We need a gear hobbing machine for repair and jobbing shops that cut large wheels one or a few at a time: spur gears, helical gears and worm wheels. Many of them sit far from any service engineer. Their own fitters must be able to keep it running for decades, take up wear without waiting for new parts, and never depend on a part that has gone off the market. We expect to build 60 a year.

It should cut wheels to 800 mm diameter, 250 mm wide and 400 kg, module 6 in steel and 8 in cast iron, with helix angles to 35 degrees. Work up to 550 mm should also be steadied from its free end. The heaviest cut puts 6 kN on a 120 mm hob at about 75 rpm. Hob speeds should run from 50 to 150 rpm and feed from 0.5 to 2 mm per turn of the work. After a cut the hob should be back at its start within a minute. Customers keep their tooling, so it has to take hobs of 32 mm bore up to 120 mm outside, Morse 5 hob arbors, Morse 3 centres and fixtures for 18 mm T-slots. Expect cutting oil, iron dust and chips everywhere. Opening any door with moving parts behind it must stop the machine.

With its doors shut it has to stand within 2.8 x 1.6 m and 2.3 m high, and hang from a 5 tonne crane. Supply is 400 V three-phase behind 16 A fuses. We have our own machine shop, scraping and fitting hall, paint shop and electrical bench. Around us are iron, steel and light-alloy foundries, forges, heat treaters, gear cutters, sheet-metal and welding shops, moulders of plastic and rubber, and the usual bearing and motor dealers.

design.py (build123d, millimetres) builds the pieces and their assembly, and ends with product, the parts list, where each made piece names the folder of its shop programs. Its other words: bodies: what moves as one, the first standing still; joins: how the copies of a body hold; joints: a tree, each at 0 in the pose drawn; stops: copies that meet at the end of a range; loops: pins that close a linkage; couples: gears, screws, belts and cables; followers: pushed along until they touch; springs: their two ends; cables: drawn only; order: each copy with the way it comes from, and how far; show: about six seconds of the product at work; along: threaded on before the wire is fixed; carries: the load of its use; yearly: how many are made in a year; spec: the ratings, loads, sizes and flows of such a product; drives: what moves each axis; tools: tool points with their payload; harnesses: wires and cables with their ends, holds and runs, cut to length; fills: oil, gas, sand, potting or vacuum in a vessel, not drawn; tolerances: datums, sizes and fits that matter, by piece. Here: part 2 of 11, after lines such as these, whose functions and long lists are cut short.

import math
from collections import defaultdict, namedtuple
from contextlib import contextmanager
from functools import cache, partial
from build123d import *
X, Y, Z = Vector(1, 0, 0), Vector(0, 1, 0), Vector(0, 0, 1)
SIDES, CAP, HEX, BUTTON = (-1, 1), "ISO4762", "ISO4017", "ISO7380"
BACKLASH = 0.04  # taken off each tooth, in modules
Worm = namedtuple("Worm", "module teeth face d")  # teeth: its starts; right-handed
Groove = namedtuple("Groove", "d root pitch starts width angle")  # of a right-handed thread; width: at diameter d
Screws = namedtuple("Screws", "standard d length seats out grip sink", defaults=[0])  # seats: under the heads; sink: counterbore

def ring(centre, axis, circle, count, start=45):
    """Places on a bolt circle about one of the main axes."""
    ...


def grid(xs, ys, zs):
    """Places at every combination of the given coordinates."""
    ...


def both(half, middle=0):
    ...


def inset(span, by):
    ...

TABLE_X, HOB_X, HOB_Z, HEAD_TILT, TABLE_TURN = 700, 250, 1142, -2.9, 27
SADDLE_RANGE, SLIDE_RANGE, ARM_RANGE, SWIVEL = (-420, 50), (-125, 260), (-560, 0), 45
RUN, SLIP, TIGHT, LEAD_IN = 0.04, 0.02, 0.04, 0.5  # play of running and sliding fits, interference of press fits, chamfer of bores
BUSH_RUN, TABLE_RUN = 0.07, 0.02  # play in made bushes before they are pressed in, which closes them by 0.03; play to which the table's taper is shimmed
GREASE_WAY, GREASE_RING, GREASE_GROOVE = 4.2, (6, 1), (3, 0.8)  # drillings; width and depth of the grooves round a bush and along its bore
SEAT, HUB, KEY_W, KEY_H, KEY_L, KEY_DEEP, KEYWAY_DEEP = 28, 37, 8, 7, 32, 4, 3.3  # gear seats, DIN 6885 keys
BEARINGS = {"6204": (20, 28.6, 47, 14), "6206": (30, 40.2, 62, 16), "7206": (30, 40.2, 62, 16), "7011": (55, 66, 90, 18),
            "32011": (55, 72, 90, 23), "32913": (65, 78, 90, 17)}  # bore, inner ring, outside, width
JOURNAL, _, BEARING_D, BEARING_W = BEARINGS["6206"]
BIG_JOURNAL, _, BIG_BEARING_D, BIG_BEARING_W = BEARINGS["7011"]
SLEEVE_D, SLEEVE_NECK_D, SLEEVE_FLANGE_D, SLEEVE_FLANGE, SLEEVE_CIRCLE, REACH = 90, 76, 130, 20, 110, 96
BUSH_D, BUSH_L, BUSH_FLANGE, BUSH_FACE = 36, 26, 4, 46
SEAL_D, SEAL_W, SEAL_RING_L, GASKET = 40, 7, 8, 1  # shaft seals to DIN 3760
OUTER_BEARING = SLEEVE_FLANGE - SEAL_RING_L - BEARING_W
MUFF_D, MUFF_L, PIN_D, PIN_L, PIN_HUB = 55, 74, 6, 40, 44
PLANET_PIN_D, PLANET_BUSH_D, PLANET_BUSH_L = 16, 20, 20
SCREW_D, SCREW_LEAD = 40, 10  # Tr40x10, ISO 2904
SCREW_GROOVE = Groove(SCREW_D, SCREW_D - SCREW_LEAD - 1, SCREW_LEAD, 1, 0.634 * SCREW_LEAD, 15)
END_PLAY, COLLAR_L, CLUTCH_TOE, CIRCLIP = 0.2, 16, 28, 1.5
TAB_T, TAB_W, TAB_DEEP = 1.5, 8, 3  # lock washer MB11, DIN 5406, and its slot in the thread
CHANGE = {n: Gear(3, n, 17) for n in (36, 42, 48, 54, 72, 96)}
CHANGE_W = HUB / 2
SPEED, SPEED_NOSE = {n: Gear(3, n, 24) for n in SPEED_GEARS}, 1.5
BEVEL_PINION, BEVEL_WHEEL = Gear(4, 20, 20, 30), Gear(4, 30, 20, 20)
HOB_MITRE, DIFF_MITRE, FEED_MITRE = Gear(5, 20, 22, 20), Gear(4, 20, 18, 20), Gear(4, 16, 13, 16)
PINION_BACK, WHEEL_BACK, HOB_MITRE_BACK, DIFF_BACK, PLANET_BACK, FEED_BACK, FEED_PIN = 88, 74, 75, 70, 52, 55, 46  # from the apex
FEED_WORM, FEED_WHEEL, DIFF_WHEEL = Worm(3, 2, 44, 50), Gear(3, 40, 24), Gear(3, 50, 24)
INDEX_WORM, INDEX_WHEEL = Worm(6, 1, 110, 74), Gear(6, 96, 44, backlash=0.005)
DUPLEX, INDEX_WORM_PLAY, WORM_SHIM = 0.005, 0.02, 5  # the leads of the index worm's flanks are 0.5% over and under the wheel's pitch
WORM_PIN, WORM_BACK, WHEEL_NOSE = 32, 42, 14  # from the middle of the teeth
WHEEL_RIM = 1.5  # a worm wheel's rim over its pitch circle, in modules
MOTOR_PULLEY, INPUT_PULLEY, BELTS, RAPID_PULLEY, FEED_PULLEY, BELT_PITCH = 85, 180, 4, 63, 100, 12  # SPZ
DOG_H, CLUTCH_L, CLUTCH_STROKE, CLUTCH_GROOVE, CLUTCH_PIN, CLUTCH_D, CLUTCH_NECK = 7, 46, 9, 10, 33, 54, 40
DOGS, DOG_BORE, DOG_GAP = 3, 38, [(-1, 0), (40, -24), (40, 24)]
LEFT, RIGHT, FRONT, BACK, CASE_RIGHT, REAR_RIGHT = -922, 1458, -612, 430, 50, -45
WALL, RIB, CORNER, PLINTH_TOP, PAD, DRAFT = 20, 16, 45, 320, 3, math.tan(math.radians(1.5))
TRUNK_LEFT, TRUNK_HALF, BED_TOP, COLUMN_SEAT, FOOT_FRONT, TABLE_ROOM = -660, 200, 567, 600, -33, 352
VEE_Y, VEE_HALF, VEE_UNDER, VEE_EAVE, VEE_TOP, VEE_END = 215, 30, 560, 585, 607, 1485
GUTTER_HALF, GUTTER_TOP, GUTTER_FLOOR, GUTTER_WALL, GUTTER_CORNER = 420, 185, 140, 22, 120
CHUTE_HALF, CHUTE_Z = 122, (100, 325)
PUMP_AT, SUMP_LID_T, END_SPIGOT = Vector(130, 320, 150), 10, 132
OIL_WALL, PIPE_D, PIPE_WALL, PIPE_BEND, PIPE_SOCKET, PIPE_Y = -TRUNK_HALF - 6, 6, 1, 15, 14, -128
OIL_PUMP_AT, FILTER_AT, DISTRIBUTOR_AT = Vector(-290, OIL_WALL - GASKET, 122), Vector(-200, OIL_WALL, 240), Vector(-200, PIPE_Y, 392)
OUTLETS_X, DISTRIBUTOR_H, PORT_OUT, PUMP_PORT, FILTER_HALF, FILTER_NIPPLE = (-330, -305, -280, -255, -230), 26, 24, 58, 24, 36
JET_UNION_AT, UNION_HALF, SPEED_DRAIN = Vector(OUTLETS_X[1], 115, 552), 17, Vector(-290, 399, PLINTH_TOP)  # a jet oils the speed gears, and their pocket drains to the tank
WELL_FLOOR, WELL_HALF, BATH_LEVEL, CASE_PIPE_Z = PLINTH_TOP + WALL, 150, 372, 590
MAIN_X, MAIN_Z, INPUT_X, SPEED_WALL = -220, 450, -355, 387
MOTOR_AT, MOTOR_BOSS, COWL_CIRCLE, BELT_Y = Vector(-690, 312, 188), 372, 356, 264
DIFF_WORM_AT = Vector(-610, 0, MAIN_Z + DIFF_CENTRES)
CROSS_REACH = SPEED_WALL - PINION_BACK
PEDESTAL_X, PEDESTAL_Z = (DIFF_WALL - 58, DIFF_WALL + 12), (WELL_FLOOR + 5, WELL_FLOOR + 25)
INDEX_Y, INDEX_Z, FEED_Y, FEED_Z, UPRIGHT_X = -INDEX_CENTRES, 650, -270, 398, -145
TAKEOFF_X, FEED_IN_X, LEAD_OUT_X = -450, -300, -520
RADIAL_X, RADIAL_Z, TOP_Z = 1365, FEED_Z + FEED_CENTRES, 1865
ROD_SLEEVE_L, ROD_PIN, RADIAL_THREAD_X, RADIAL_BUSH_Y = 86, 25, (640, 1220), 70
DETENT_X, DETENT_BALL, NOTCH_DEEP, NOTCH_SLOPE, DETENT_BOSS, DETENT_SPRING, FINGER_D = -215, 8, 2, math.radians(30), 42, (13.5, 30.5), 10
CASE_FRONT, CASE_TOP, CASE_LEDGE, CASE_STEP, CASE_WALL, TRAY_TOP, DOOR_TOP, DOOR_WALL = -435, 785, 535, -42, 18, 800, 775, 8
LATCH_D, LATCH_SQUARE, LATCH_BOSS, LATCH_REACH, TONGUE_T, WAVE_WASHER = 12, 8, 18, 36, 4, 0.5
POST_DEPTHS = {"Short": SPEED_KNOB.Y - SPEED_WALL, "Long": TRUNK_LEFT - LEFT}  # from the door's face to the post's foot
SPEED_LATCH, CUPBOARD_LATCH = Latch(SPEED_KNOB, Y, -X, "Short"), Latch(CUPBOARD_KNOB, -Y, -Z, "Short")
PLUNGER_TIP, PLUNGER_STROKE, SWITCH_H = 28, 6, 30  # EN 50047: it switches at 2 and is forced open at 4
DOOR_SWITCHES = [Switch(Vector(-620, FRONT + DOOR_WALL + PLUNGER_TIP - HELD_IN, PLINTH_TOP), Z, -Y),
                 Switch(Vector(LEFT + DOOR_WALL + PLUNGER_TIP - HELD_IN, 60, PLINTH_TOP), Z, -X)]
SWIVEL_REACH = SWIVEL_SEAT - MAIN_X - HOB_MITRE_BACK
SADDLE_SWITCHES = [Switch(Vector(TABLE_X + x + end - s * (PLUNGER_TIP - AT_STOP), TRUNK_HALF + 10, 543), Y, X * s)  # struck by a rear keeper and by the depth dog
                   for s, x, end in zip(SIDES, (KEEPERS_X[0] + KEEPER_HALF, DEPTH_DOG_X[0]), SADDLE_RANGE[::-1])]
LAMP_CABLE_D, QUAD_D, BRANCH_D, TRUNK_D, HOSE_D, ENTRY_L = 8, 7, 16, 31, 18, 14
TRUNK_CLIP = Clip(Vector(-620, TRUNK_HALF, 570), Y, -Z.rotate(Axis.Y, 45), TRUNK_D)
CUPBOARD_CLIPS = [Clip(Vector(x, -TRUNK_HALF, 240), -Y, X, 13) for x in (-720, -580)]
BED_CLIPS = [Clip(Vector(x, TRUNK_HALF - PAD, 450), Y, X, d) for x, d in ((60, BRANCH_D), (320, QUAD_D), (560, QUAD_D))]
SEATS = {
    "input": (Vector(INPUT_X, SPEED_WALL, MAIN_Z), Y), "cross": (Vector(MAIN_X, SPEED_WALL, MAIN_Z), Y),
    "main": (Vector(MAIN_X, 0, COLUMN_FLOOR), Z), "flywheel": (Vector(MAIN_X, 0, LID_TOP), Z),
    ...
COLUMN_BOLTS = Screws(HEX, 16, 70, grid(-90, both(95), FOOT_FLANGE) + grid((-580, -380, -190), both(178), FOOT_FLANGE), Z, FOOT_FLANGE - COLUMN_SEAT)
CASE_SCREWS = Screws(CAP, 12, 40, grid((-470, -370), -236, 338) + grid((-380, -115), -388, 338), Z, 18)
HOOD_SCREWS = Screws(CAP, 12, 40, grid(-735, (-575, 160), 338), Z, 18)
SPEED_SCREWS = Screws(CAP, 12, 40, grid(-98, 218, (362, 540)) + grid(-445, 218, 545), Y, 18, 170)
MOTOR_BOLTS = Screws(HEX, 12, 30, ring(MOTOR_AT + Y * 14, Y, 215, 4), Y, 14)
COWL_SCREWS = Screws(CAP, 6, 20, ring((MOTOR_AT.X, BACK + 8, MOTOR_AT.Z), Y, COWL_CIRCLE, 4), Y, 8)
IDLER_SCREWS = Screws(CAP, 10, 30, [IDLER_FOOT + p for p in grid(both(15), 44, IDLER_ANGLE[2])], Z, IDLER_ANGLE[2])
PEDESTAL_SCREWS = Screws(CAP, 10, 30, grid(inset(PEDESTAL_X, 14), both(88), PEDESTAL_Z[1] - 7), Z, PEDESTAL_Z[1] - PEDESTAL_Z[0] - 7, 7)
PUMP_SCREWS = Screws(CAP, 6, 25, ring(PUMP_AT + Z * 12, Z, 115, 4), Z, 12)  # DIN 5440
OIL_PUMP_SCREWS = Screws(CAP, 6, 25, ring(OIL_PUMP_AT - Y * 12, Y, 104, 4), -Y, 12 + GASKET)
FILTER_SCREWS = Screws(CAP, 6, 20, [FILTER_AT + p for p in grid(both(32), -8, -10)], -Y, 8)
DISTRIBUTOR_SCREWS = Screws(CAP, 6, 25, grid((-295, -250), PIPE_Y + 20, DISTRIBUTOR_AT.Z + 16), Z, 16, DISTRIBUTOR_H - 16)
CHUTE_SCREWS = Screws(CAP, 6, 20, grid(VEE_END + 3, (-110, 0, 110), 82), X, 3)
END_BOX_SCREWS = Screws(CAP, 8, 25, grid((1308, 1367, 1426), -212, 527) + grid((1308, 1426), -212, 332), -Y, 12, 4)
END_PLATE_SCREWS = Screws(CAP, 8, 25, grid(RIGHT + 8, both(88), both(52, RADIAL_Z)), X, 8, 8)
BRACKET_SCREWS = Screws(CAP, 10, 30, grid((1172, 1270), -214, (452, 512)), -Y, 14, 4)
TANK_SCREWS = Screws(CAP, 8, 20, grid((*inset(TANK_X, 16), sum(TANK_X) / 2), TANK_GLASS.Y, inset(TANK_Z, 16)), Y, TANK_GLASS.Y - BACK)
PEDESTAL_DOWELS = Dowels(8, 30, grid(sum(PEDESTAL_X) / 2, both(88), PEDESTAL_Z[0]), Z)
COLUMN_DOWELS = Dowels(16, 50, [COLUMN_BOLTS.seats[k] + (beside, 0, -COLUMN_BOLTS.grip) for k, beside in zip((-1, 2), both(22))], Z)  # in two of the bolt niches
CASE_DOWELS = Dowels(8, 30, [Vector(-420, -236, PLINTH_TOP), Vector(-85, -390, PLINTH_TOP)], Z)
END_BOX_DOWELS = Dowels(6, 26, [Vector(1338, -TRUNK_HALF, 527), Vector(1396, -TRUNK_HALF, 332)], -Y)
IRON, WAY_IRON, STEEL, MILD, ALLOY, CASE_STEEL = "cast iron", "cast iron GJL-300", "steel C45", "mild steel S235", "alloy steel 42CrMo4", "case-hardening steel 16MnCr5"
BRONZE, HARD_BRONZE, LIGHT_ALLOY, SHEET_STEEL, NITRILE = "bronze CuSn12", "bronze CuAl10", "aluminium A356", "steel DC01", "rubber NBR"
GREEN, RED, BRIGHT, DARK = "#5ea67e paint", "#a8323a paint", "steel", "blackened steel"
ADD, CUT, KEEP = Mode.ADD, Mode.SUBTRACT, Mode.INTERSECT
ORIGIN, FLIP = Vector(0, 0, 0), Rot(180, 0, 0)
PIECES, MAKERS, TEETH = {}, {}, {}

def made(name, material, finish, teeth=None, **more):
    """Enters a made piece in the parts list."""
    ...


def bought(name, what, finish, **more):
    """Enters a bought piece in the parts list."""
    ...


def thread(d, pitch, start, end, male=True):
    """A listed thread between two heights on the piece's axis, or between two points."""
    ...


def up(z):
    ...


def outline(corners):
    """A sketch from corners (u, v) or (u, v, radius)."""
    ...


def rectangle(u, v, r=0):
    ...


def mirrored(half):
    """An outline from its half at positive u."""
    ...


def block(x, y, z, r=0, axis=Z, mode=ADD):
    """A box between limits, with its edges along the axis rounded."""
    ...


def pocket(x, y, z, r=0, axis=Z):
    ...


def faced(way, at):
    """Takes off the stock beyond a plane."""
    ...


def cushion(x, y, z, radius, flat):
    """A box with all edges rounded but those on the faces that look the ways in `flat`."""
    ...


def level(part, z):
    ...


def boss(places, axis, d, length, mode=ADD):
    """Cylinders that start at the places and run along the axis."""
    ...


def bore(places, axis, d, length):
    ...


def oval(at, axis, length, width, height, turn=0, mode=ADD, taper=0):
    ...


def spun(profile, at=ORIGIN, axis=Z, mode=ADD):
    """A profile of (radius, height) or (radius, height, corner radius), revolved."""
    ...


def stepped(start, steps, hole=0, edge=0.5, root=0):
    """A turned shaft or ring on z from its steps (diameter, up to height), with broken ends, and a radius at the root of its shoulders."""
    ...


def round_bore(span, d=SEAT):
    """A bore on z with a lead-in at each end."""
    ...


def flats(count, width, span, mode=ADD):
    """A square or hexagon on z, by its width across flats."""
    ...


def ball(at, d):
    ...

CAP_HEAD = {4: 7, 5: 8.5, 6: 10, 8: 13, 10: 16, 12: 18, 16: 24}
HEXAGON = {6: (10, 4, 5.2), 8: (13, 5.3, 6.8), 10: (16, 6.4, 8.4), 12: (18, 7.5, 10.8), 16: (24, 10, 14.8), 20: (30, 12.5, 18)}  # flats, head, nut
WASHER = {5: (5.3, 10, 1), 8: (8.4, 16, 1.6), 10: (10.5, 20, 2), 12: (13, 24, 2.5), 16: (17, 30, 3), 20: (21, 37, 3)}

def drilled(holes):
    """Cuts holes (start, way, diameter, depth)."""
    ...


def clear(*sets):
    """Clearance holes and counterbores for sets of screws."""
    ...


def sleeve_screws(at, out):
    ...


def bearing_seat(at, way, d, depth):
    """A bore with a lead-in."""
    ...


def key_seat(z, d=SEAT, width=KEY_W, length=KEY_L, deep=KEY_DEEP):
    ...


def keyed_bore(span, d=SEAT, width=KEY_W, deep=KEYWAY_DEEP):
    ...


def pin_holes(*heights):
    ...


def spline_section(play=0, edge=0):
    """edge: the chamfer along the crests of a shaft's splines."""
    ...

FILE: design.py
def post_foot(latch):
    return latch.knob + latch.way * LATCH_REACH - latch.out * POST_DEPTHS[latch.post]


def latch_boss(latch):
    boss(latch.knob, -latch.out, 28, LATCH_BOSS)


def latch_hole(latch):
    bore(latch.knob, -latch.out, LATCH_D, LATCH_BOSS)


def post_holes(*latches):
    drilled((post_foot(latch), -latch.out, 10, 22) for latch in latches)


def switch_screws(switch):
    return Screws(CAP, 4, 40, [switch.at + switch.out * SWITCH_H + switch.out.cross(switch.way) * v for v in both(10)], switch.out, SWITCH_H)


def clip_screw(clip):
    return Screws(BUTTON, 4, 8, [clip.at + clip.out], clip.out, 1)


def clip_eye(clip, height=None):
    """Where the cable passes."""
    return clip.at + clip.out.cross(clip.way) * (clip.d / 2 + 7) + clip.out * (clip.d / 2 + 1 if height is None else height)


def cable_entry(at, out, d=20):
    """The gland of a bought unit."""
    spun([(0, -2), (d / 2, -2), (d / 2, 4), (d / 2 - 1, 4), (d / 2 - 1, ENTRY_L, 3), (0, ENTRY_L)], Vector(at), out)


# ---------------------------------------------------------------- teeth
def pitch_radius(gear):
    return gear.d / 2 if isinstance(gear, Worm) else gear.module * gear.teeth / 2


def lead(worm):
    return math.pi * worm.module * worm.teeth


def flank(module, teeth, backlash=BACKLASH):
    """Radius and half tooth angle at root, start, middle and tip of a 20 degree involute flank."""
    r, pressure = module * teeth / 2, math.radians(20)
    base, root, tip = r * math.cos(pressure), r - 1.25 * module, r + module

    def half(radius):
        roll = math.acos(min(base / radius, 1))
        return (math.pi / 2 - backlash) / teeth + math.tan(pressure) - pressure - math.tan(roll) + roll
    start = max(base, root)
    return [(radius, half(radius)) for radius in (root, start, 0.6 * start + 0.4 * tip, tip)]


def toothed(gear):
    """The section of a spur gear, with a tooth on +x."""
    root, *curve = flank(gear.module, gear.teeth, gear.backlash)
    step, edges = 2 * math.pi / gear.teeth, []

    def point(k, side, spot):
        return (spot[0] * math.cos(k * step + side * spot[1]), spot[0] * math.sin(k * step + side * spot[1]))
    for k in range(gear.teeth):
        for side in SIDES:
            edges.append(Edge.make_three_point_arc(*(point(k, side, spot) for spot in curve)))
            if curve[0] != root:
                edges.append(Edge.make_line(point(k, side, root), point(k, side, curve[0])))
        edges.append(Edge.make_line(point(k, -1, curve[-1]), point(k, 1, curve[-1])))
        edges.append(Edge.make_line(point(k, 1, root), point(k + 1, -1, root)))
    return Face(Wire(edges))


def spur_teeth(gear, start):
    extrude(up(start) * toothed(gear), gear.face, dir=Z)


def wheel_lead(gear, worm):
    """The lead of a worm wheel's teeth, which slant at the worm's lead angle."""
    return 2 * math.pi * pitch_radius(gear) * math.pi * worm.d / lead(worm)


def helical_teeth(gear, worm):
    """For a wheel that is only turned by hand, and slides into mesh along its axis."""
    twist = 360 * gear.face / wheel_lead(gear, worm)
    section = up(-gear.face / 2) * Rot(0, 0, -twist / 2) * toothed(gear)
    add(Solid.extrude_linear_with_rotation(section, ORIGIN, Z * gear.face, twist))


def throated_blank(gear, worm):
    """The rim is hollowed round the worm, and stands half a module higher at its edges."""
    r, half, throat = pitch_radius(gear), gear.face / 2, worm.d / 2 - gear.module
    with BuildPart(mode=Mode.PRIVATE) as blank:
        with BuildSketch(Plane.XZ):
            add(outline(rectangle((0, r + WHEEL_RIM * gear.module), both(half))))
            with Locations((r + worm.d / 2, 0)):
                Circle(throat, mode=CUT)
        revolve(axis=Axis.Z)
    return blank.part


def generated(gear, worm, side, z, depth):
    """Radius and angle of the point on a gap's flank that the worm touches so far from its own axis, at the height z."""
    rise, slope = duplex_flank(worm, -side) if worm is INDEX_WORM else (lead(worm), math.tan(math.radians(20)))
    rolling, near = rise * gear.teeth / worm.teeth / math.tau, math.sqrt(depth**2 - z**2)
    x = pitch_radius(gear) + worm.d / 2 - near
    y = side * (rise / worm.teeth / 4 + gear.backlash * gear.module / 2 - (depth - worm.d / 2) * slope) + rise * math.atan2(z, near) / math.tau
    touch = (rolling - x) / (side * slope * near / depth + rise * z / math.tau / depth**2)
    return math.hypot(x, touch), math.atan2(touch, x) - (touch - y) / rolling


def wheel_gap(gear, worm, z):
    """The outline, at the height z, of the gap on +x that the worm rolls out."""
    def point(radius, angle):
        return Vector(radius * math.cos(angle), radius * math.sin(angle), z)

    def flank_points(side):
        start, top = worm.d / 2 + 1.1 * gear.module, pitch_radius(gear) + (WHEEL_RIM + 0.05) * gear.module
        inside, outside = start, worm.d / 2 - 2 * gear.module
        while inside - outside > 1e-6:
            middle = (inside + outside) / 2
            inside, outside = (middle, outside) if generated(gear, worm, side, z, middle)[0] < top else (inside, middle)
        return [point(*generated(gear, worm, side, z, depth)) for depth in (start, 0.4 * start + 0.6 * outside, outside)]

    left, right = map(flank_points, SIDES)
    root = point(pitch_radius(gear) + worm.d / 2 - math.sqrt((worm.d / 2 + 1.25 * gear.module)**2 - z**2), math.atan2(left[0].Y + right[0].Y, left[0].X + right[0].X))
    return Wire([*(Edge.make_three_point_arc(*arc) for arc in (left[::-1], (left[0], root, right[0]), right)), Edge.make_line(right[-1], left[-1])])


def wheel_teeth(gear, worm):
    """A throated worm wheel with a tooth on +x. Its flanks are generated to the worm, so they bear along lines across the face."""
    gap, angle = Solid.make_loft([wheel_gap(gear, worm, (gear.face / 2 + 0.5) * k / 3) for k in range(-3, 4)]), 360 / gear.teeth
    with BuildPart(mode=Mode.PRIVATE) as tooth:
        add(throated_blank(gear, worm), (0, 0, 180))
        add([Rot(0, 0, s * angle / 2) * gap for s in SIDES], mode=CUT, clean=False)
    pitch = [face for face in tooth.faces() if all(v.X > 0 for v in face.vertices()) and (face.geom_type != GeomType.BSPLINE or face.center().Y > 0)]
    rim = [Rot(0, 0, k * angle) * face for k in range(1, gear.teeth + 1) for face in pitch]
    ends = [Face(Wire([edge for face in rim for edge in level(face, z)])) for z in both(gear.face / 2)]
    add(Solid(Shell(rim + ends)), clean=False)


def helical_groove(groove, span):
    """It runs out beyond both ends of the span. A ridge lies on +x at z = 0."""
    d, root, pitch, starts, width, angle = groove
    rise, slope = pitch * starts, math.tan(math.radians(angle))
    top, floor = width / 2 + 0.5 * slope, width / 2 - (d - root) / 2 * slope
    section = Plane.XZ * outline([(root / 2, -floor), (d / 2 + 0.5, -top), (d / 2 + 0.5, top), (root / 2, floor)])
    turn = Rot(0, 0, 90) * sweep(section, Edge.make_helix(rise, rise, d / 2), is_frenet=True, mode=Mode.PRIVATE)
    heights = [(k + 0.5) * pitch + rise / 4 for k in range(math.floor(span[0] / pitch) - starts - 1, math.ceil(span[1] / pitch) + 1)]
    add([up(z) * turn for z in heights], mode=CUT, clean=False)


def worm_groove(worm, addendum=1):
    pitch = math.pi * worm.module
    width = pitch / 2 + worm.module * (2 * addendum * math.tan(math.radians(20)) + BACKLASH / 2)
    return Groove(worm.d + 2 * addendum * worm.module, worm.d - 2.5 * worm.module, pitch, worm.teeth, width, 20)


def worm_thread(worm, addendum=1):
    groove = worm_groove(worm, addendum)
    boss(Z * -worm.face / 2, Z, groove.d, worm.face)
    helical_groove(groove, both(worm.face / 2))


def duplex_flank(worm, side):
    """Lead and slope of the lower (-1) or upper (1) flank of a dual-lead worm's groove. Both have the wheel's base pitch."""
    stretch = 1 + side * DUPLEX
    return lead(worm) * stretch, math.tan(math.acos(math.cos(math.radians(20)) / stretch))


def duplex_height(worm, side, radius, turns):
    """Where that flank lies, so many turns on from the ridge on +x at z = 0."""
    rise, slope = duplex_flank(worm, side)
    return rise * (turns + 0.5 + side / 4) + side * (INDEX_WORM_PLAY / 2 + (radius - worm.d / 2) * slope)


def duplex_thread(worm):
    """A thread that grows thicker toward -z, so that a shift along the axis sets the backlash."""
    groove, count, turns = worm_groove(worm), math.ceil(worm.face / 2 / lead(worm)), []
    corners = [(-1, groove.root / 2), (-1, groove.d / 2 + 0.5), (1, groove.d / 2 + 0.5), (1, groove.root / 2)]
    for k in range(-count - 2, count):
        rails = []
        for side, radius in corners:
            rise = duplex_flank(worm, side)[0]
            rails.append(up(duplex_height(worm, side, radius, k + 0.25)) * Rot(0, 0, 90) * Edge.make_helix(rise, rise, radius))
        walls = [Face.make_surface_from_curves(*pair) for pair in zip(rails, rails[1:] + rails[:1])]
        turns.append(Solid(Shell(walls + [Face(Wire.make_polygon([rail @ end for rail in rails])) for end in (0, 1)])))
    boss(Z * -worm.face / 2, Z, groove.d, worm.face)
    add(turns, mode=CUT, clean=False)


def bevel_cone(gear):
    """The pitch cone's angle, the toe's size as a share of the heel's, and the flank on the back cone."""
    cone = math.atan2(gear.teeth, gear.mate)
    return cone, 1 - gear.face * math.sin(cone) / pitch_radius(gear), flank(gear.module, gear.teeth / math.cos(cone))


def on_heel(gear, radius):
    """Radius and height of a point on the back cone."""
    cone, r = bevel_cone(gear)[0], pitch_radius(gear)
    return (radius * math.cos(cone), r / math.tan(cone) - (radius - r / math.cos(cone)) * math.sin(cone))


def bevel_gap(gear, size=1):
    """The outline of a tooth gap that lies on +x, at a share of the heel's size."""
    cone, _, spots = bevel_cone(gear)

    def point(side, radius, half):
        angle = math.pi * math.cos(cone) / gear.teeth - half
        x, z = on_heel(gear, radius * math.cos(angle))
        return Vector(x, side * radius * math.sin(angle), z) * size
    left, right = ([point(side, *spot) for spot in (*spots, (spots[-1][0] + 2, spots[-1][1]))] for side in SIDES)
    straight = [(left[0], right[0]), (left[4], right[4]), left[3:], right[3:], *([left[:2], right[:2]] if spots[0] != spots[1] else [])]
    return Wire([Edge.make_three_point_arc(*left[1:4]), Edge.make_three_point_arc(*right[1:4]), *(Edge.make_line(*ends) for ends in straight)])


def bevel_teeth(gear, hub, back):
    """A straight bevel gear with its apex at the origin, a tooth on +x, and its hub out to z = back."""
    _, toe, spots = bevel_cone(gear)
    (root_r, root_z), (tip_r, tip_z) = on_heel(gear, spots[0][0] - 1), on_heel(gear, spots[-1][0])
    front, angle = round(root_z * toe, 1), 360 / gear.teeth
    section = [(0, front), (root_r * toe, front), (tip_r * toe, tip_z * toe), (tip_r, tip_z), (root_r, root_z), (hub / 2, root_z, 0.7), (hub / 2, back), (0, back)]
    with BuildPart(mode=Mode.PRIVATE) as pitch:
        revolve(Plane.XZ * outline(section), Axis.Z, angle)
        add(Solid.make_loft([bevel_gap(gear, toe - 0.08), bevel_gap(gear, 1.08)], ruled=True), (0, 0, angle / 2), mode=CUT)
    skin = [face for face in pitch.faces() if face.geom_type != GeomType.PLANE or abs(face.normal_at().Z) > 0.01]
    add(Solid(Shell([Rot(0, 0, k * angle) * face for k in range(1, gear.teeth + 1) for face in skin])))


def dogs(z):
    """Cuts the gaps between clutch dogs into the end that lies above z."""
    gap = extrude(up(z) * outline(DOG_GAP), DOG_H, mode=Mode.PRIVATE)
    with PolarLocations(0, DOGS, 180 / DOGS):
        add(gap, mode=CUT)
    bore((0, 0, z), Z, DOG_BORE, DOG_H)


def vee_rim(d, count):
    """An SPZ pulley rim of datum diameter d, centred on z = 0."""
    r, half = d / 2 + 2, (count - 1) * BELT_PITCH / 2 + 8
    grooves = [(r - deep, (k - (count - 1) / 2) * BELT_PITCH + z) for k in range(count) for deep, z in ((0, -4.9), (11, -1.3), (11, 1.3), (0, 4.9))]
    spun([(0, -half), (r, -half), *grooves, (r, half), (0, half)])


def vee_belt(*wheels):
    """An SPZ belt round pulleys (x, y, datum diameter), taken anticlockwise."""
    spans = list(zip(wheels, wheels[1:] + wheels[:1]))
    normals = [math.atan2(b[1] - a[1], b[0] - a[0]) - math.acos((a[2] - b[2]) / 2 / math.dist(a[:2], b[:2])) for a, b in spans]

    def loop(grow, z):
        def on(wheel, angle):
            return (wheel[0] + (wheel[2] / 2 + grow) * math.cos(angle), wheel[1] + (wheel[2] / 2 + grow) * math.sin(angle), z)
        edges = []
        for (a, b), start, end in zip(spans, normals, normals[1:] + normals[:1]):
            edges += [Edge.make_line(on(a, start), on(b, start)), Edge.make_three_point_arc(on(b, start), on(b, start + (end - start) % math.tau / 2), on(b, end))]
        return Face(Wire(edges))
    with BuildPart() as belt:
        extrude(loop(2, -4.8), 9.6, dir=Z)
        loft([loop(2, -4.9), loop(-6, -2.28), loop(-6, 2.28), loop(2, 4.9)], ruled=True, mode=CUT)
    return belt.part


# ---------------------------------------------------------------- standard parts
def make_cap_screw(d, length):
    with BuildPart() as screw:
        stepped(-length, [(d, 0), (CAP_HEAD[d], d)])
        flats(6, {4: 3, 5: 4, 6: 5}.get(d, d - 2), (0.45 * d, d), CUT)
    return screw.part


def make_button_screw(d, length):
    with BuildPart() as screw:
        spun([(0, -length), (d / 2, -length), (d / 2, 0), (0.95 * d, 0), (0.95 * d, 0.1 * d), (0.7 * d, 0.4 * d, 0.8 * d), (0.4 * d, 0.55 * d), (0, 0.55 * d)])
        flats(6, {4: 2.5, 5: 3}[d], (0.2 * d, d), CUT)
    return screw.part


def make_hex_bolt(d, length):
    with BuildPart() as bolt:
        boss(ORIGIN, -Z, d, length)
        flats(6, HEXAGON[d][0], (0, HEXAGON[d][1]))
    return bolt.part


def make_set_screw(d, length):
    with BuildPart() as screw:
        stepped(-length, [(d, 0)])
        flats(6, d / 2, (-0.4 * length, 0), CUT)
    return screw.part


def make_nut(d):
    with BuildPart() as nut:
        flats(6, HEXAGON[d][0], (0, HEXAGON[d][2]))
        bore(ORIGIN, Z, d, d)
    return nut.part


def plain_ring(hole, d, length):
    with BuildPart() as part:
        boss(ORIGIN, Z, d, length)
        bore(ORIGIN, Z, hole, length)
    return part.part


def make_washer(d):
    return plain_ring(*WASHER[d])


def make_dowel(d, length):
    with BuildPart() as pin:
        stepped(0, [(d, length)], edge=d / 10)
    return pin.part


STANDARDS = {CAP: ("Cap screw", make_cap_screw), HEX: ("Hex bolt", make_hex_bolt), "ISO4026": ("Set screw", make_set_screw),
             "ISO4032": ("Nut", make_nut), "ISO7089": ("Washer", make_washer), "ISO2338": ("Pin", make_dowel), BUTTON: ("Button screw", make_button_screw)}


def standard(norm, *sizes):
    """Enters a standard fastener in the parts list, and gives its name."""
    kind, maker = STANDARDS[norm]
    size = ("" if kind == "Pin" else "M") + "x".join(map(str, sizes))
    if (name := f"{kind} {size}") not in PIECES:
        bought(name, f"{norm} {size}", DARK if norm == CAP else BRIGHT)(partial(maker, *sizes))
    return name


for number, (bore_d, split_d, outer_d, width) in BEARINGS.items():
    sold_as = {"6": "BEARING", "7": "angular contact ball bearing", "3": "taper roller bearing"}[number[0]] + f" {number}"
    bought(f"Bearing {number} inner", sold_as, BRIGHT, material="bearing steel 100Cr6")(partial(plain_ring, bore_d, split_d, width))
    bought(f"Bearing {number} outer", sold_as, BRIGHT, material="bearing steel 100Cr6")(partial(plain_ring, split_d + 0.1, outer_d, width))


def parallel_key(width, height, length):
    with BuildPart() as key:
        oval(ORIGIN, X, length, width, height)
    return key.part


@bought("Key", "parallel key DIN 6885 A 8x7x32", BRIGHT, material=STEEL)
def make_key():
    return parallel_key(KEY_W, KEY_H, KEY_L)


@bought("Grooved pin", "grooved pin ISO 8740 6x40", BRIGHT, material=STEEL)
def make_grooved_pin():
    return make_dowel(PIN_D + TIGHT, PIN_L)


@bought("Flanged bush", "flanged bronze bush ISO 4379 28x36x30", "bronze", material=BRONZE)
def make_flanged_bush():
    with BuildPart() as bush:
        stepped(-BUSH_L, [(BUSH_D + TIGHT, 0), (PIN_HUB, BUSH_FLANGE)], SEAT)
    return bush.part


def grease_grooves(d, hole, span, z):
    """A groove round a bush at the height z, and a hole from it to a groove along the bore, on +x."""
    spun(rectangle((d / 2 - GREASE_RING[1], d), both(GREASE_RING[0] / 2, z)), mode=CUT)
    pocket((0, hole / 2 + GREASE_GROOVE[1]), both(GREASE_GROOVE[0] / 2), span)
    bore(Z * z, X, GREASE_WAY, d)


BUSH_GREASE, GROOVED_BORE = 10, SEAT - RUN + BUSH_RUN


@made("Grooved bush", BRONZE, "bronze")
def make_grooved_bush():
    """For shafts that run outside the oil baths"""
    with BuildPart() as bush:
        stepped(-BUSH_L, [(BUSH_D + TIGHT, 0), (PIN_HUB, BUSH_FLANGE)], GROOVED_BORE)
        grease_grooves(BUSH_D, SEAT, (-BUSH_L, BUSH_FLANGE), -BUSH_GREASE)
    return bush.part


def shaft_seal(shaft, housing):
    """Its lip looks toward -z."""
    r, outer = shaft / 2, housing / 2
    with BuildPart() as seal:
        spun([(outer, 0), (outer, SEAL_W), (r + 1, SEAL_W), (r - 0.2, 2), (r + 0.8, 1), (r + 2.5, 1), (r + 2.5, SEAL_W - 2), (outer - 1.5, SEAL_W - 2), (outer - 1.5, 0)])
    return seal.part


@bought("Sleeve seal", "radial shaft seal DIN 3760 A 40x62x7", "black rubber", material=NITRILE)
def make_sleeve_seal():
    return shaft_seal(SEAL_D, BEARING_D)


@bought("Rod seal", "radial shaft seal DIN 3760 A 28x40x7", "black rubber", material=NITRILE)
def make_rod_seal():
    return shaft_seal(SEAT, SEAL_D)


def slotted_nut(d, outside, width):
    with BuildPart() as nut:
        stepped(0, [(outside, width)], d, 1)
        with PolarLocations(outside / 2, 4):
            Box(5, 6, 3 * width, mode=CUT)
    return nut.part


@bought("Locknut KM6", "locknut KM6 M30x1.5", DARK, material=STEEL, threads=[thread(30, 1.5, 0, 7, False)])
def make_locknut_km6():
    return slotted_nut(30, 45, 7)


@bought("Locknut KM11", "locknut KM11 M55x2", DARK, material=STEEL, threads=[thread(55, 2, 0, 11, False)])
def make_locknut_km11():
    return slotted_nut(55, 75, 11)


@bought("Tab washer", "lock washer MB11 DIN 5406", BRIGHT, material=SHEET_STEEL)
def make_tab_washer():
    """Its inner tab stands in a slot of the thread, on -x. One of the outer tabs is knocked into a slot of the nut once that is tight."""
    with BuildPart() as washer:
        with BuildSketch():
            Circle(33)
            with PolarLocations(36, 17):
                Rectangle(9, 5.5)
            Circle(BIG_JOURNAL / 2 + 0.1, mode=CUT)
            with Locations((-BIG_JOURNAL / 2, 0)):
                Rectangle(2 * TAB_DEEP - 1, TAB_W - 0.2)
        extrude(amount=TAB_T)
    return washer.part


def tab_slot(start, end):
    """For a lock washer that lies at the height start; it runs out at the thread's end."""
    oval((TAB_DEEP - BIG_JOURNAL / 2, 0, (start + end) / 2), -X, end - start + TAB_W, TAB_W, TAB_DEEP + 1, mode=CUT)


@bought("Sight glass", "oil sight glass M33x1.5", "#6b5550 plastic", grams=90, threads=[thread(33, 1.5, 0, -8)])
def make_sight_glass():
    with BuildPart() as glass:
        stepped(-8, [(33, 0), (50, 8)], edge=1.5)
        bore((0, 0, 3), Z, 30, 5)
    return glass.part


@bought("Oil plug", "screw plug DIN 908 M16x1.5", BRIGHT, material=STEEL, threads=[thread(16, 1.5, 0, -10)])
def make_oil_plug():
    with BuildPart() as plug:
        stepped(-10, [(16, 0), (24, 4)])
        flats(6, 8, (-3, 4), CUT)
    return plug.part


@bought("Ball knob", "ball knob DIN 319 25 M8", BRIGHT, material=MILD, threads=[thread(8, 1.25, 0, 14, False)])
def make_ball_knob():
    with BuildPart() as knob:
        ball((0, 0, 10), 25)
        pocket(both(16), both(16), (-3, 0))
        bore(ORIGIN, Z, 8, 14)
    return knob.part


# ---------------------------------------------------------------- bearing sleeves and their shafts
def sleeve_neck(reach):
    """Where a long sleeve is cast thinner than its seats."""
    return (-0.6 * reach if reach > 200 else 30 - reach, -24) if reach > REACH else ()


def bearing_sleeve(reach):
    """Flange on z = 0, a bearing seat at each end, and room for a seal in the flange."""
    with BuildPart() as sleeve:
        stepped(-reach, [(SLEEVE_D - SLIP, 0), (SLEEVE_FLANGE_D, SLEEVE_FLANGE)], BEARING_D - 6, 1)
        if neck := sleeve_neck(reach):
            spun(rectangle((SLEEVE_NECK_D / 2, SLEEVE_D), neck, 2), mode=CUT)
        bearing_seat(Z * -reach, Z, BEARING_D, BEARING_W)
        bearing_seat(Z * SLEEVE_FLANGE, -Z, BEARING_D, SLEEVE_FLANGE - OUTER_BEARING)
        clear(sleeve_screws(ORIGIN, Z))
    return sleeve.part


def sleeve_shaft(reach):
    """A keyed gear seat beyond each bearing; the ends are tapped for the end washers."""
    low, high = -reach - HUB + 1, SLEEVE_FLANGE + HUB - 1
    with BuildPart() as shaft:
        stepped(low, [(SEAT - SLIP, -reach + 0.5), (JOURNAL, BEARING_W - reach), (36, OUTER_BEARING), (JOURNAL, SLEEVE_FLANGE - 0.5), (SEAT - SLIP, high)])
        for end, way in ((low, 1), (high, -1)):
            key_seat(end + way * (HUB - 1) / 2)
            bore((0, 0, end), Z * way, 10, 24)
    return shaft.part


@made("Bearing sleeve", IRON, BRIGHT)
def make_bearing_sleeve():
    return bearing_sleeve(REACH)


@made("Cross sleeve", IRON, BRIGHT)
def make_cross_sleeve():
    return bearing_sleeve(CROSS_REACH)


@made("Swivel sleeve", IRON, BRIGHT)
def make_swivel_sleeve():
    return bearing_sleeve(SWIVEL_REACH)


@made("Stub shaft", ALLOY, BRIGHT)
def make_stub_shaft():
    return sleeve_shaft(REACH)


@made("Cross shaft", ALLOY, BRIGHT)
def make_cross_shaft():
    return sleeve_shaft(CROSS_REACH)


@made("Swivel shaft", ALLOY, BRIGHT)
def make_swivel_shaft():
    return sleeve_shaft(SWIVEL_REACH)


@made("Seal ring", STEEL, BRIGHT)
def make_seal_ring():
    """Hardened: the seal's lip runs on it, between the outer bearing and the gear."""
    with BuildPart() as seal_ring:
        stepped(0, [(SEAL_D, SEAL_RING_L)], JOURNAL + SLIP)
    return seal_ring.part


@made("End washer", STEEL, DARK)
def make_end_washer():
    with BuildPart() as washer:
        stepped(0, [(36, 5)], 11)
    return washer.part


@made("Muff coupling", STEEL, BRIGHT)
def make_muff_coupling():
    with BuildPart() as muff:
        stepped(0, [(MUFF_D, MUFF_L)], edge=1.5)
        keyed_bore((0, MUFF_L))
        bore(grid(0, 0, (12, MUFF_L - 12)), -X, 8, MUFF_D)
    return muff.part


@made("Collar", STEEL, DARK)
def make_collar():
    with BuildPart() as collar:
        stepped(0, [(PIN_HUB, COLLAR_L)], SEAT)
        pin_holes(COLLAR_L / 2)
    return collar.part


# ---------------------------------------------------------------- gears
def keyed_bevel(gear, back):
    """The hub bears on the inner ring of a bearing; the end washer lies in the toe."""
    with BuildPart() as bevel:
        bevel_teeth(gear, 46, back - 1.5)
        boss((0, 0, back), -Z, 40, 1.5)
        bore(ORIGIN, Z, 37, back - HUB)
        keyed_bore((0, back))
    return bevel.part


@made("Bevel pinion", CASE_STEEL, BRIGHT, BEVEL_PINION)
def make_bevel_pinion():
    return keyed_bevel(BEVEL_PINION, PINION_BACK)


@made("Bevel wheel", CASE_STEEL, BRIGHT, BEVEL_WHEEL)
def make_bevel_wheel():
    return keyed_bevel(BEVEL_WHEEL, WHEEL_BACK)


@made("Hob mitre gear", CASE_STEEL, BRIGHT, HOB_MITRE)
def make_hob_mitre_gear():
    return keyed_bevel(HOB_MITRE, HOB_MITRE_BACK)


@made("Side gear", CASE_STEEL, BRIGHT, DIFF_MITRE)
def make_side_gear():
    return keyed_bevel(DIFF_MITRE, DIFF_BACK)


FEED_PINION_BACK = FEED_Y - CASE_FRONT - REACH


@made("Feed mitre pinion", CASE_STEEL, BRIGHT, FEED_MITRE)
def make_feed_mitre_pinion():
    return keyed_bevel(FEED_MITRE, FEED_PINION_BACK)


SETTING_RING = 14
SLIDING_NUT = HOB_MITRE_BACK + 2 * BIG_BEARING_W + SETTING_RING


@made("Sliding mitre gear", CASE_STEEL, BRIGHT, HOB_MITRE, threads=[thread(BIG_JOURNAL, 2, SLIDING_NUT - 2, SLIDING_NUT + 13)])
def make_sliding_mitre_gear():
    with BuildPart() as gear:
        bevel_teeth(HOB_MITRE, 64, HOB_MITRE_BACK)
        boss((0, 0, HOB_MITRE_BACK), Z, BIG_JOURNAL, SLIDING_NUT + 13 - HOB_MITRE_BACK)
        extrude(spline_section(-2 * RUN), 150, mode=CUT)  # more play, as it is hardened after broaching
        tab_slot(SLIDING_NUT, SLIDING_NUT + 13)
    return gear.part


@made("Setting ring", STEEL, BRIGHT)
def make_setting_ring():
    """Lapped to length at fitting, so that a tight nut leaves the bearings of the sliding mitre, or of the hob spindle, free of play and of load"""
    return plain_ring(BIG_JOURNAL + 0.1, 64, SETTING_RING)

@made("Planet gear", CASE_STEEL, BRIGHT, DIFF_MITRE)
def make_planet_gear():
    with BuildPart() as gear:
        bevel_teeth(DIFF_MITRE, 30, PLANET_BACK)
        round_bore((0, PLANET_BACK), PLANET_BUSH_D)
    return gear.part


@bought("Planet bush", "sintered bronze bush ISO 2795 16x20x20", "bronze", material="sintered bronze")
def make_planet_bush():
    return plain_ring(PLANET_PIN_D, PLANET_BUSH_D + TIGHT, PLANET_BUSH_L)


@made("Feed mitre gear", CASE_STEEL, BRIGHT, FEED_MITRE)
def make_feed_mitre_gear():
    with BuildPart() as gear:
        bevel_teeth(FEED_MITRE, PIN_HUB, FEED_BACK)
        round_bore((0, FEED_BACK))
        pin_holes(FEED_PIN)
    return gear.part


@made("Clutch mitre gear", HARD_BRONZE, "bronze", FEED_MITRE)
def make_clutch_mitre_gear():
    """Runs loose on the feed shaft until the clutch sleeve takes its dogs."""
    with BuildPart() as gear:
        bevel_teeth(FEED_MITRE, CLUTCH_D - 2, FEED_BACK + DOG_H)
        bore(ORIGIN, Z, 37, CLUTCH_TOE)
        bore(ORIGIN, Z, SEAT, FEED_BACK + DOG_H)
        dogs(FEED_BACK)
    return gear.part


@made("Clutch sleeve", CASE_STEEL, BRIGHT)
def make_clutch_sleeve():
    """Dogs at the top. A cross pin in its slot drives it and ends its stroke."""
    groove = both(FINGER_D / 2 + 0.15, CLUTCH_GROOVE)
    with BuildPart() as sleeve:
        stepped(0, [(CLUTCH_D, groove[0]), (CLUTCH_NECK, groove[1]), (CLUTCH_D, CLUTCH_L + DOG_H)], SEAT, root=0.8)
        oval((-30, 0, CLUTCH_PIN), X, PIN_D + CLUTCH_STROKE + 0.1, PIN_D + 0.1, 60, mode=CUT)
        dogs(CLUTCH_L)
    return sleeve.part


def change_gear(teeth):
    with BuildPart() as gear:
        spur_teeth(CHANGE[teeth], CHANGE_W - CHANGE[teeth].face)
        boss(ORIGIN, Z, 40, CHANGE_W)
        keyed_bore((0, CHANGE_W))
        if teeth > 60:
            bore(ring(ORIGIN, Z, 1.7 * teeth, 6, 30), Z, 0.5 * teeth, CHANGE_W)
    return gear.part


@made("Change gear 36", STEEL, BRIGHT, CHANGE[36])
def make_change_gear_36():
    return change_gear(36)


@made("Change gear 42", STEEL, BRIGHT, CHANGE[42])
def make_change_gear_42():
    return change_gear(42)


@made("Change gear 48", STEEL, BRIGHT, CHANGE[48])
def make_change_gear_48():
    return change_gear(48)


@made("Change gear 54", STEEL, BRIGHT, CHANGE[54])
def make_change_gear_54():
    return change_gear(54)


@made("Change gear 72", STEEL, BRIGHT, CHANGE[72])
def make_change_gear_72():
    return change_gear(72)


@made("Change gear 96", STEEL, BRIGHT, CHANGE[96])
def make_change_gear_96():
    return change_gear(96)


def speed_gear(teeth):
    """It carries the whole drive, so its hub takes the key's whole length."""
    with BuildPart() as gear:
        spur_teeth(SPEED[teeth], SPEED_NOSE)
        stepped(0, [(40, SPEED_NOSE + 1), (50, HUB)])
        keyed_bore((0, HUB))
    return gear.part


@made("Speed gear 36", STEEL, BRIGHT, SPEED[36])
def make_speed_gear_36():
    return speed_gear(36)


@made("Speed gear 54", STEEL, BRIGHT, SPEED[54])
def make_speed_gear_54():
    return speed_gear(54)


@made("Gear spacer", STEEL, DARK)
def make_gear_spacer():
    with BuildPart() as spacer:
        stepped(0, [(40, CHANGE_W)])
        keyed_bore((0, CHANGE_W))
    return spacer.part


@made("Feed worm", CASE_STEEL, BRIGHT, FEED_WORM)
def make_feed_worm():
    with BuildPart() as worm:
        worm_thread(FEED_WORM)
        boss((0, 0, WORM_BACK), -Z, 42, WORM_BACK - FEED_WORM.face / 2)
        round_bore((-FEED_WORM.face / 2, WORM_BACK))
        pin_holes(WORM_PIN)
    return worm.part


@made("Feed wheel", BRONZE, "bronze", FEED_WHEEL)
def make_feed_wheel():
    with BuildPart() as wheel:
        wheel_teeth(FEED_WHEEL, FEED_WORM)
        stepped(-WHEEL_NOSE, [(40, 0), (54, HUB - WHEEL_NOSE - 2), (40, HUB - WHEEL_NOSE)])
        keyed_bore((-WHEEL_NOSE, HUB - WHEEL_NOSE))
    return wheel.part


WHEEL_JOURNAL, WHEEL_HUB = 35, (-26, HUB - WHEEL_NOSE)  # of the radial screw's wheel, from the middle of its teeth
DRIVE_PIN_D, DRIVE_PIN_L, DRIVE_PIN_STROKE = 10, 52, 11
DRIVE_PIN_AT = WHEEL_HUB[0] + DRIVE_PIN_STROKE / 2


@made("Screw wheel", BRONZE, "bronze", FEED_WHEEL)
def make_screw_wheel():
    """Runs loose on the radial screw, and turns it only while the drive pin lies in a notch of its hub."""
    start, end = inset(WHEEL_HUB, RUN)
    with BuildPart() as wheel:
        wheel_teeth(FEED_WHEEL, FEED_WORM)
        stepped(start, [(54, end - 2), (40, end)], WHEEL_JOURNAL)
        for turn in (0, 90):
            oval(Z * WHEEL_HUB[0], Z, 70, DRIVE_PIN_D + 0.1, DRIVE_PIN_STROKE, turn, CUT)
    return wheel.part


def trapezoid_thread(span):
    """Tr40x10, ISO 2904, between two reliefs."""
    boss((0, 0, span[0]), Z, SCREW_D, span[1] - span[0])
    helical_groove(SCREW_GROOVE, span)


NUT_D, NUT_L, NUT_LUG_L = 58, 80, 68
SCREW_TUBE_D, SCREW_TUBE_WALL, SCREW_TUBE_L, SCREW_TUBE_SEAT = 48, 2, 490, 24
SADDLE_LUG_L = NUT_LUG_L + SCREW_TUBE_SEAT


@made("Feed nut", BRONZE, "bronze", threads=[thread(SCREW_D, SCREW_LEAD, 12 - NUT_L, 12, False)])
def make_feed_nut():
    with BuildPart() as nut:
        stepped(12 - NUT_L, [(NUT_D - SLIP, 0), (94, 12)], SCREW_D)
        block(both(50), both(NUT_D / 2 + 1), both(NUT_L), mode=KEEP)
        bore(grid(both(38), 0, 0), Z, 9, 12)
        spun(rectangle((NUT_D / 2 - GREASE_RING[1], NUT_D), both(GREASE_RING[0] / 2, -NUT_LUG_L / 2)), mode=CUT)  # leads the oil round to its hole
        bore(Z * -NUT_LUG_L / 2, -Y, 5, NUT_D)
    return nut.part


# ---------------------------------------------------------------- bed
def vee(side, play=0):
    """The section of a bed way."""
    corners = [(-VEE_HALF - play, VEE_UNDER - play), (-VEE_HALF - play, VEE_EAVE), (-VEE_HALF, VEE_EAVE), (-4, VEE_TOP), (-4, VEE_TOP + play)]
    return [(side * (VEE_Y + u), v) for u, v in dict.fromkeys(mirrored(corners))]


def table_room(z, height):
    """The hollow in front of the column that takes the table at the least centre distance."""
    bore((TABLE_X + SADDLE_RANGE[0], 0, z), Z, 2 * TABLE_ROOM, height)


# Troughs in the plinth let the largest change gear go on the feed and lead shafts
GEAR_TROUGHS, TROUGH_R, TROUGH_W, TROUGH_WALL = grid((LEAD_OUT_X, FEED_IN_X), CASE_FRONT - SLEEVE_FLANGE, FEED_Z), 151, 62, 12
TRUNK_INSIDE, SUMP_TOP, DRAINS_X = TRUNK_HALF - WALL, 124, (200, 600, 1000)
BED_PADS = {"bracket": ((1155, 1287), (432, 536)), "end box": ((1286, 1446), (316, 542))}  # x and z, on the trunk's front
CUPBOARD_POST, OVERFLOW_AT = post_foot(CUPBOARD_LATCH), Vector(UPRIGHT_X, FEED_Y, PLINTH_TOP)
WORM_DRAIN = Vector(RADIAL_X, TRUNK_HALF, 356)  # of the radial worm's oil bath
WORM_FILLER, TANK_DRAIN, REAR_PANEL, GUTTER_BLEND = Vector(RADIAL_X, 0, BED_TOP), Vector(-170, BACK, 44), ((100, 280), (220, 510)), 25
WELL_PADS = [(inset(PEDESTAL_X, -3), both(105), (WELL_FLOOR, PEDESTAL_Z[0])), ((OUTLETS_X[1] - 3, OUTLETS_X[-1] - 6), (PIPE_Y - 16, PIPE_Y + 34), (WELL_FLOOR, DISTRIBUTOR_AT.Z))]
OIL_PAD = (OIL_PUMP_AT.X - 64, FILTER_AT.X + 44), (OIL_WALL, -TRUNK_HALF), (OIL_PUMP_AT.Z - 62, FILTER_AT.Z + 22)
BED_BORES = [
    ((MOTOR_AT.X, BACK, MOTOR_AT.Z), -Y, 300, BACK - MOTOR_AT.Y), (MOTOR_AT, -Y, 180, WALL),  # IEC 112 B5
    (PUMP_AT, -Z, 100, PUMP_AT.Z - SUMP_TOP), (OIL_PUMP_AT, Y, 84, 30), (SEATS["output"][0], X, SLEEVE_D, WALL), ((MAIN_X, TRUNK_HALF, MAIN_Z), -Y, SLEEVE_D, WALL),
    (DIFF_WORM_AT - Y * TRUNK_HALF, Y, BUSH_D, 2 * TRUNK_HALF - 10), ((RIGHT, 0, RADIAL_Z), -X, END_SPIGOT, WALL + 12),
    ((RADIAL_X, -TRUNK_HALF, FEED_Z), Y, 70, WALL), ((RADIAL_X, -TRUNK_HALF, FEED_Z), Y, BUSH_D, TRUNK_HALF + RADIAL_BUSH_Y + BUSH_L),
]
SPEED_OIL_HOLES = [(Vector(JET_UNION_AT.X, TRUNK_HALF, JET_UNION_AT.Z), -Y, 8, TRUNK_HALF - WELL_HALF), (SPEED_DRAIN, -Z, 16, 2 * WALL)]
# down to the belt room, to the main motor, and to the switches of doors and feed
CABLE_HOLES = [((-860, 250, PLINTH_TOP), -Z, 40, WALL), (MOTOR_AT - X * 138, -Y, 20, WALL), *[(s.at + aside, -Z, 20, 25) for s, aside in zip(DOOR_SWITCHES, ((46, 39, 0), (85, 0, 0)))],
               (Vector(-130, CASE_FRONT - 16, PLINTH_TOP), -Z, 20, 25)]
BED_DOWELS = PEDESTAL_DOWELS, COLUMN_DOWELS, CASE_DOWELS, END_BOX_DOWELS
RULE_HOLES = [(p, Y, 5, 10) for p in grid((1308, 1400, 1463), -VEE_Y - VEE_HALF, 573)]  # for the pins of a rule along the front way
BED_SCREWS = (COLUMN_BOLTS, CASE_SCREWS, HOOD_SCREWS, SPEED_SCREWS, MOTOR_BOLTS, COWL_SCREWS, PUMP_SCREWS, CHUTE_SCREWS, END_BOX_SCREWS, END_PLATE_SCREWS, BRACKET_SCREWS,
              TANK_SCREWS, IDLER_SCREWS, PEDESTAL_SCREWS, OIL_PUMP_SCREWS, FILTER_SCREWS, DISTRIBUTOR_SCREWS, sleeve_screws(*SEATS["output"]),
              *map(switch_screws, DOOR_SWITCHES + SADDLE_SWITCHES), *map(clip_screw, (TRUNK_CLIP, *CUPBOARD_CLIPS, *BED_CLIPS)))


def gear_troughs(wall):
    with BuildPart(mode=Mode.PRIVATE) as troughs:
        boss([at + Y * wall for at in GEAR_TROUGHS], -Y, 2 * (TROUGH_R + wall), TROUGH_W + 2 * wall)
        faced(Z, PLINTH_TOP)
    return troughs.part


def bed_rooms():
    """What is cored out of the bed"""
    inner, under, ceiling, trough = both(TRUNK_INSIDE), (0, CHUTE_Z[0] - WALL), PLINTH_TOP - WALL, GUTTER_HALF - GUTTER_WALL
    bays, end = [(-50, 392), (392 + RIB, 792), (792 + RIB, 1275)], (1295, RIGHT - WALL)
    return [
        # chip room between cross ribs, open at the right end; the worm chamber over its mouth; hollows under both
        *[cushion(bay, inner, (CHUTE_Z[0], BED_TOP - WALL), 20, []) for bay in bays],
        *[cushion(bay, inner, under, 15, [-Z]) for bay in (*bays, end)],
        cushion(end, inner, CHUTE_Z, 15, []), cushion(end, inner, (CHUTE_Z[1] + WALL, BED_TOP - 15), 12, []),
        # gear well, the oil tank under it, and the hollow that the cables cross
        cushion((TRUNK_LEFT + WALL, -108), inner, (WELL_FLOOR, COLUMN_SEAT - 40), 15, []),
        cushion((-352, REAR_RIGHT - 25), (-TRUNK_INSIDE, BACK - WALL), (WALL, ceiling), 15, []),
        cushion((-480, -330), (MOTOR_AT.Y, BACK - WALL), (WALL, ceiling), 15, [X]), cushion((-520, -460), (MOTOR_AT.Y, BACK - WALL), (WALL, ceiling - 25), 15, [X]),
        cushion((LEFT + WALL, -372), inner, (0, ceiling), 20, [-Z]),
        # cupboard in front; belt room and a hollow beside the motor seat behind
        cushion((LEFT + WALL, CASE_RIGHT - WALL), (FRONT + WALL, -TRUNK_HALF), (WALL, PLINTH_TOP - 24), 20, []),
        cushion((LEFT + WALL, -372), (TRUNK_HALF, MOTOR_AT.Y - WALL), (WALL, ceiling), 12, []),
        cushion((LEFT + WALL, -860), (MOTOR_AT.Y, BACK - WALL), (0, ceiling), 12, [-Z]),
        # coolant sumps under the gutters
        *[extrude(up(18) * outline([(start, s * TRUNK_HALF, 15), (RIGHT - GUTTER_WALL, s * TRUNK_HALF, 15), (RIGHT - GUTTER_WALL, s * trough, GUTTER_CORNER - GUTTER_WALL), (start, s * trough, 15)]),
                  SUMP_TOP - 18, dir=Z, mode=Mode.PRIVATE) for s, start in zip(SIDES, (CASE_RIGHT + 5, REAR_RIGHT))],
    ]
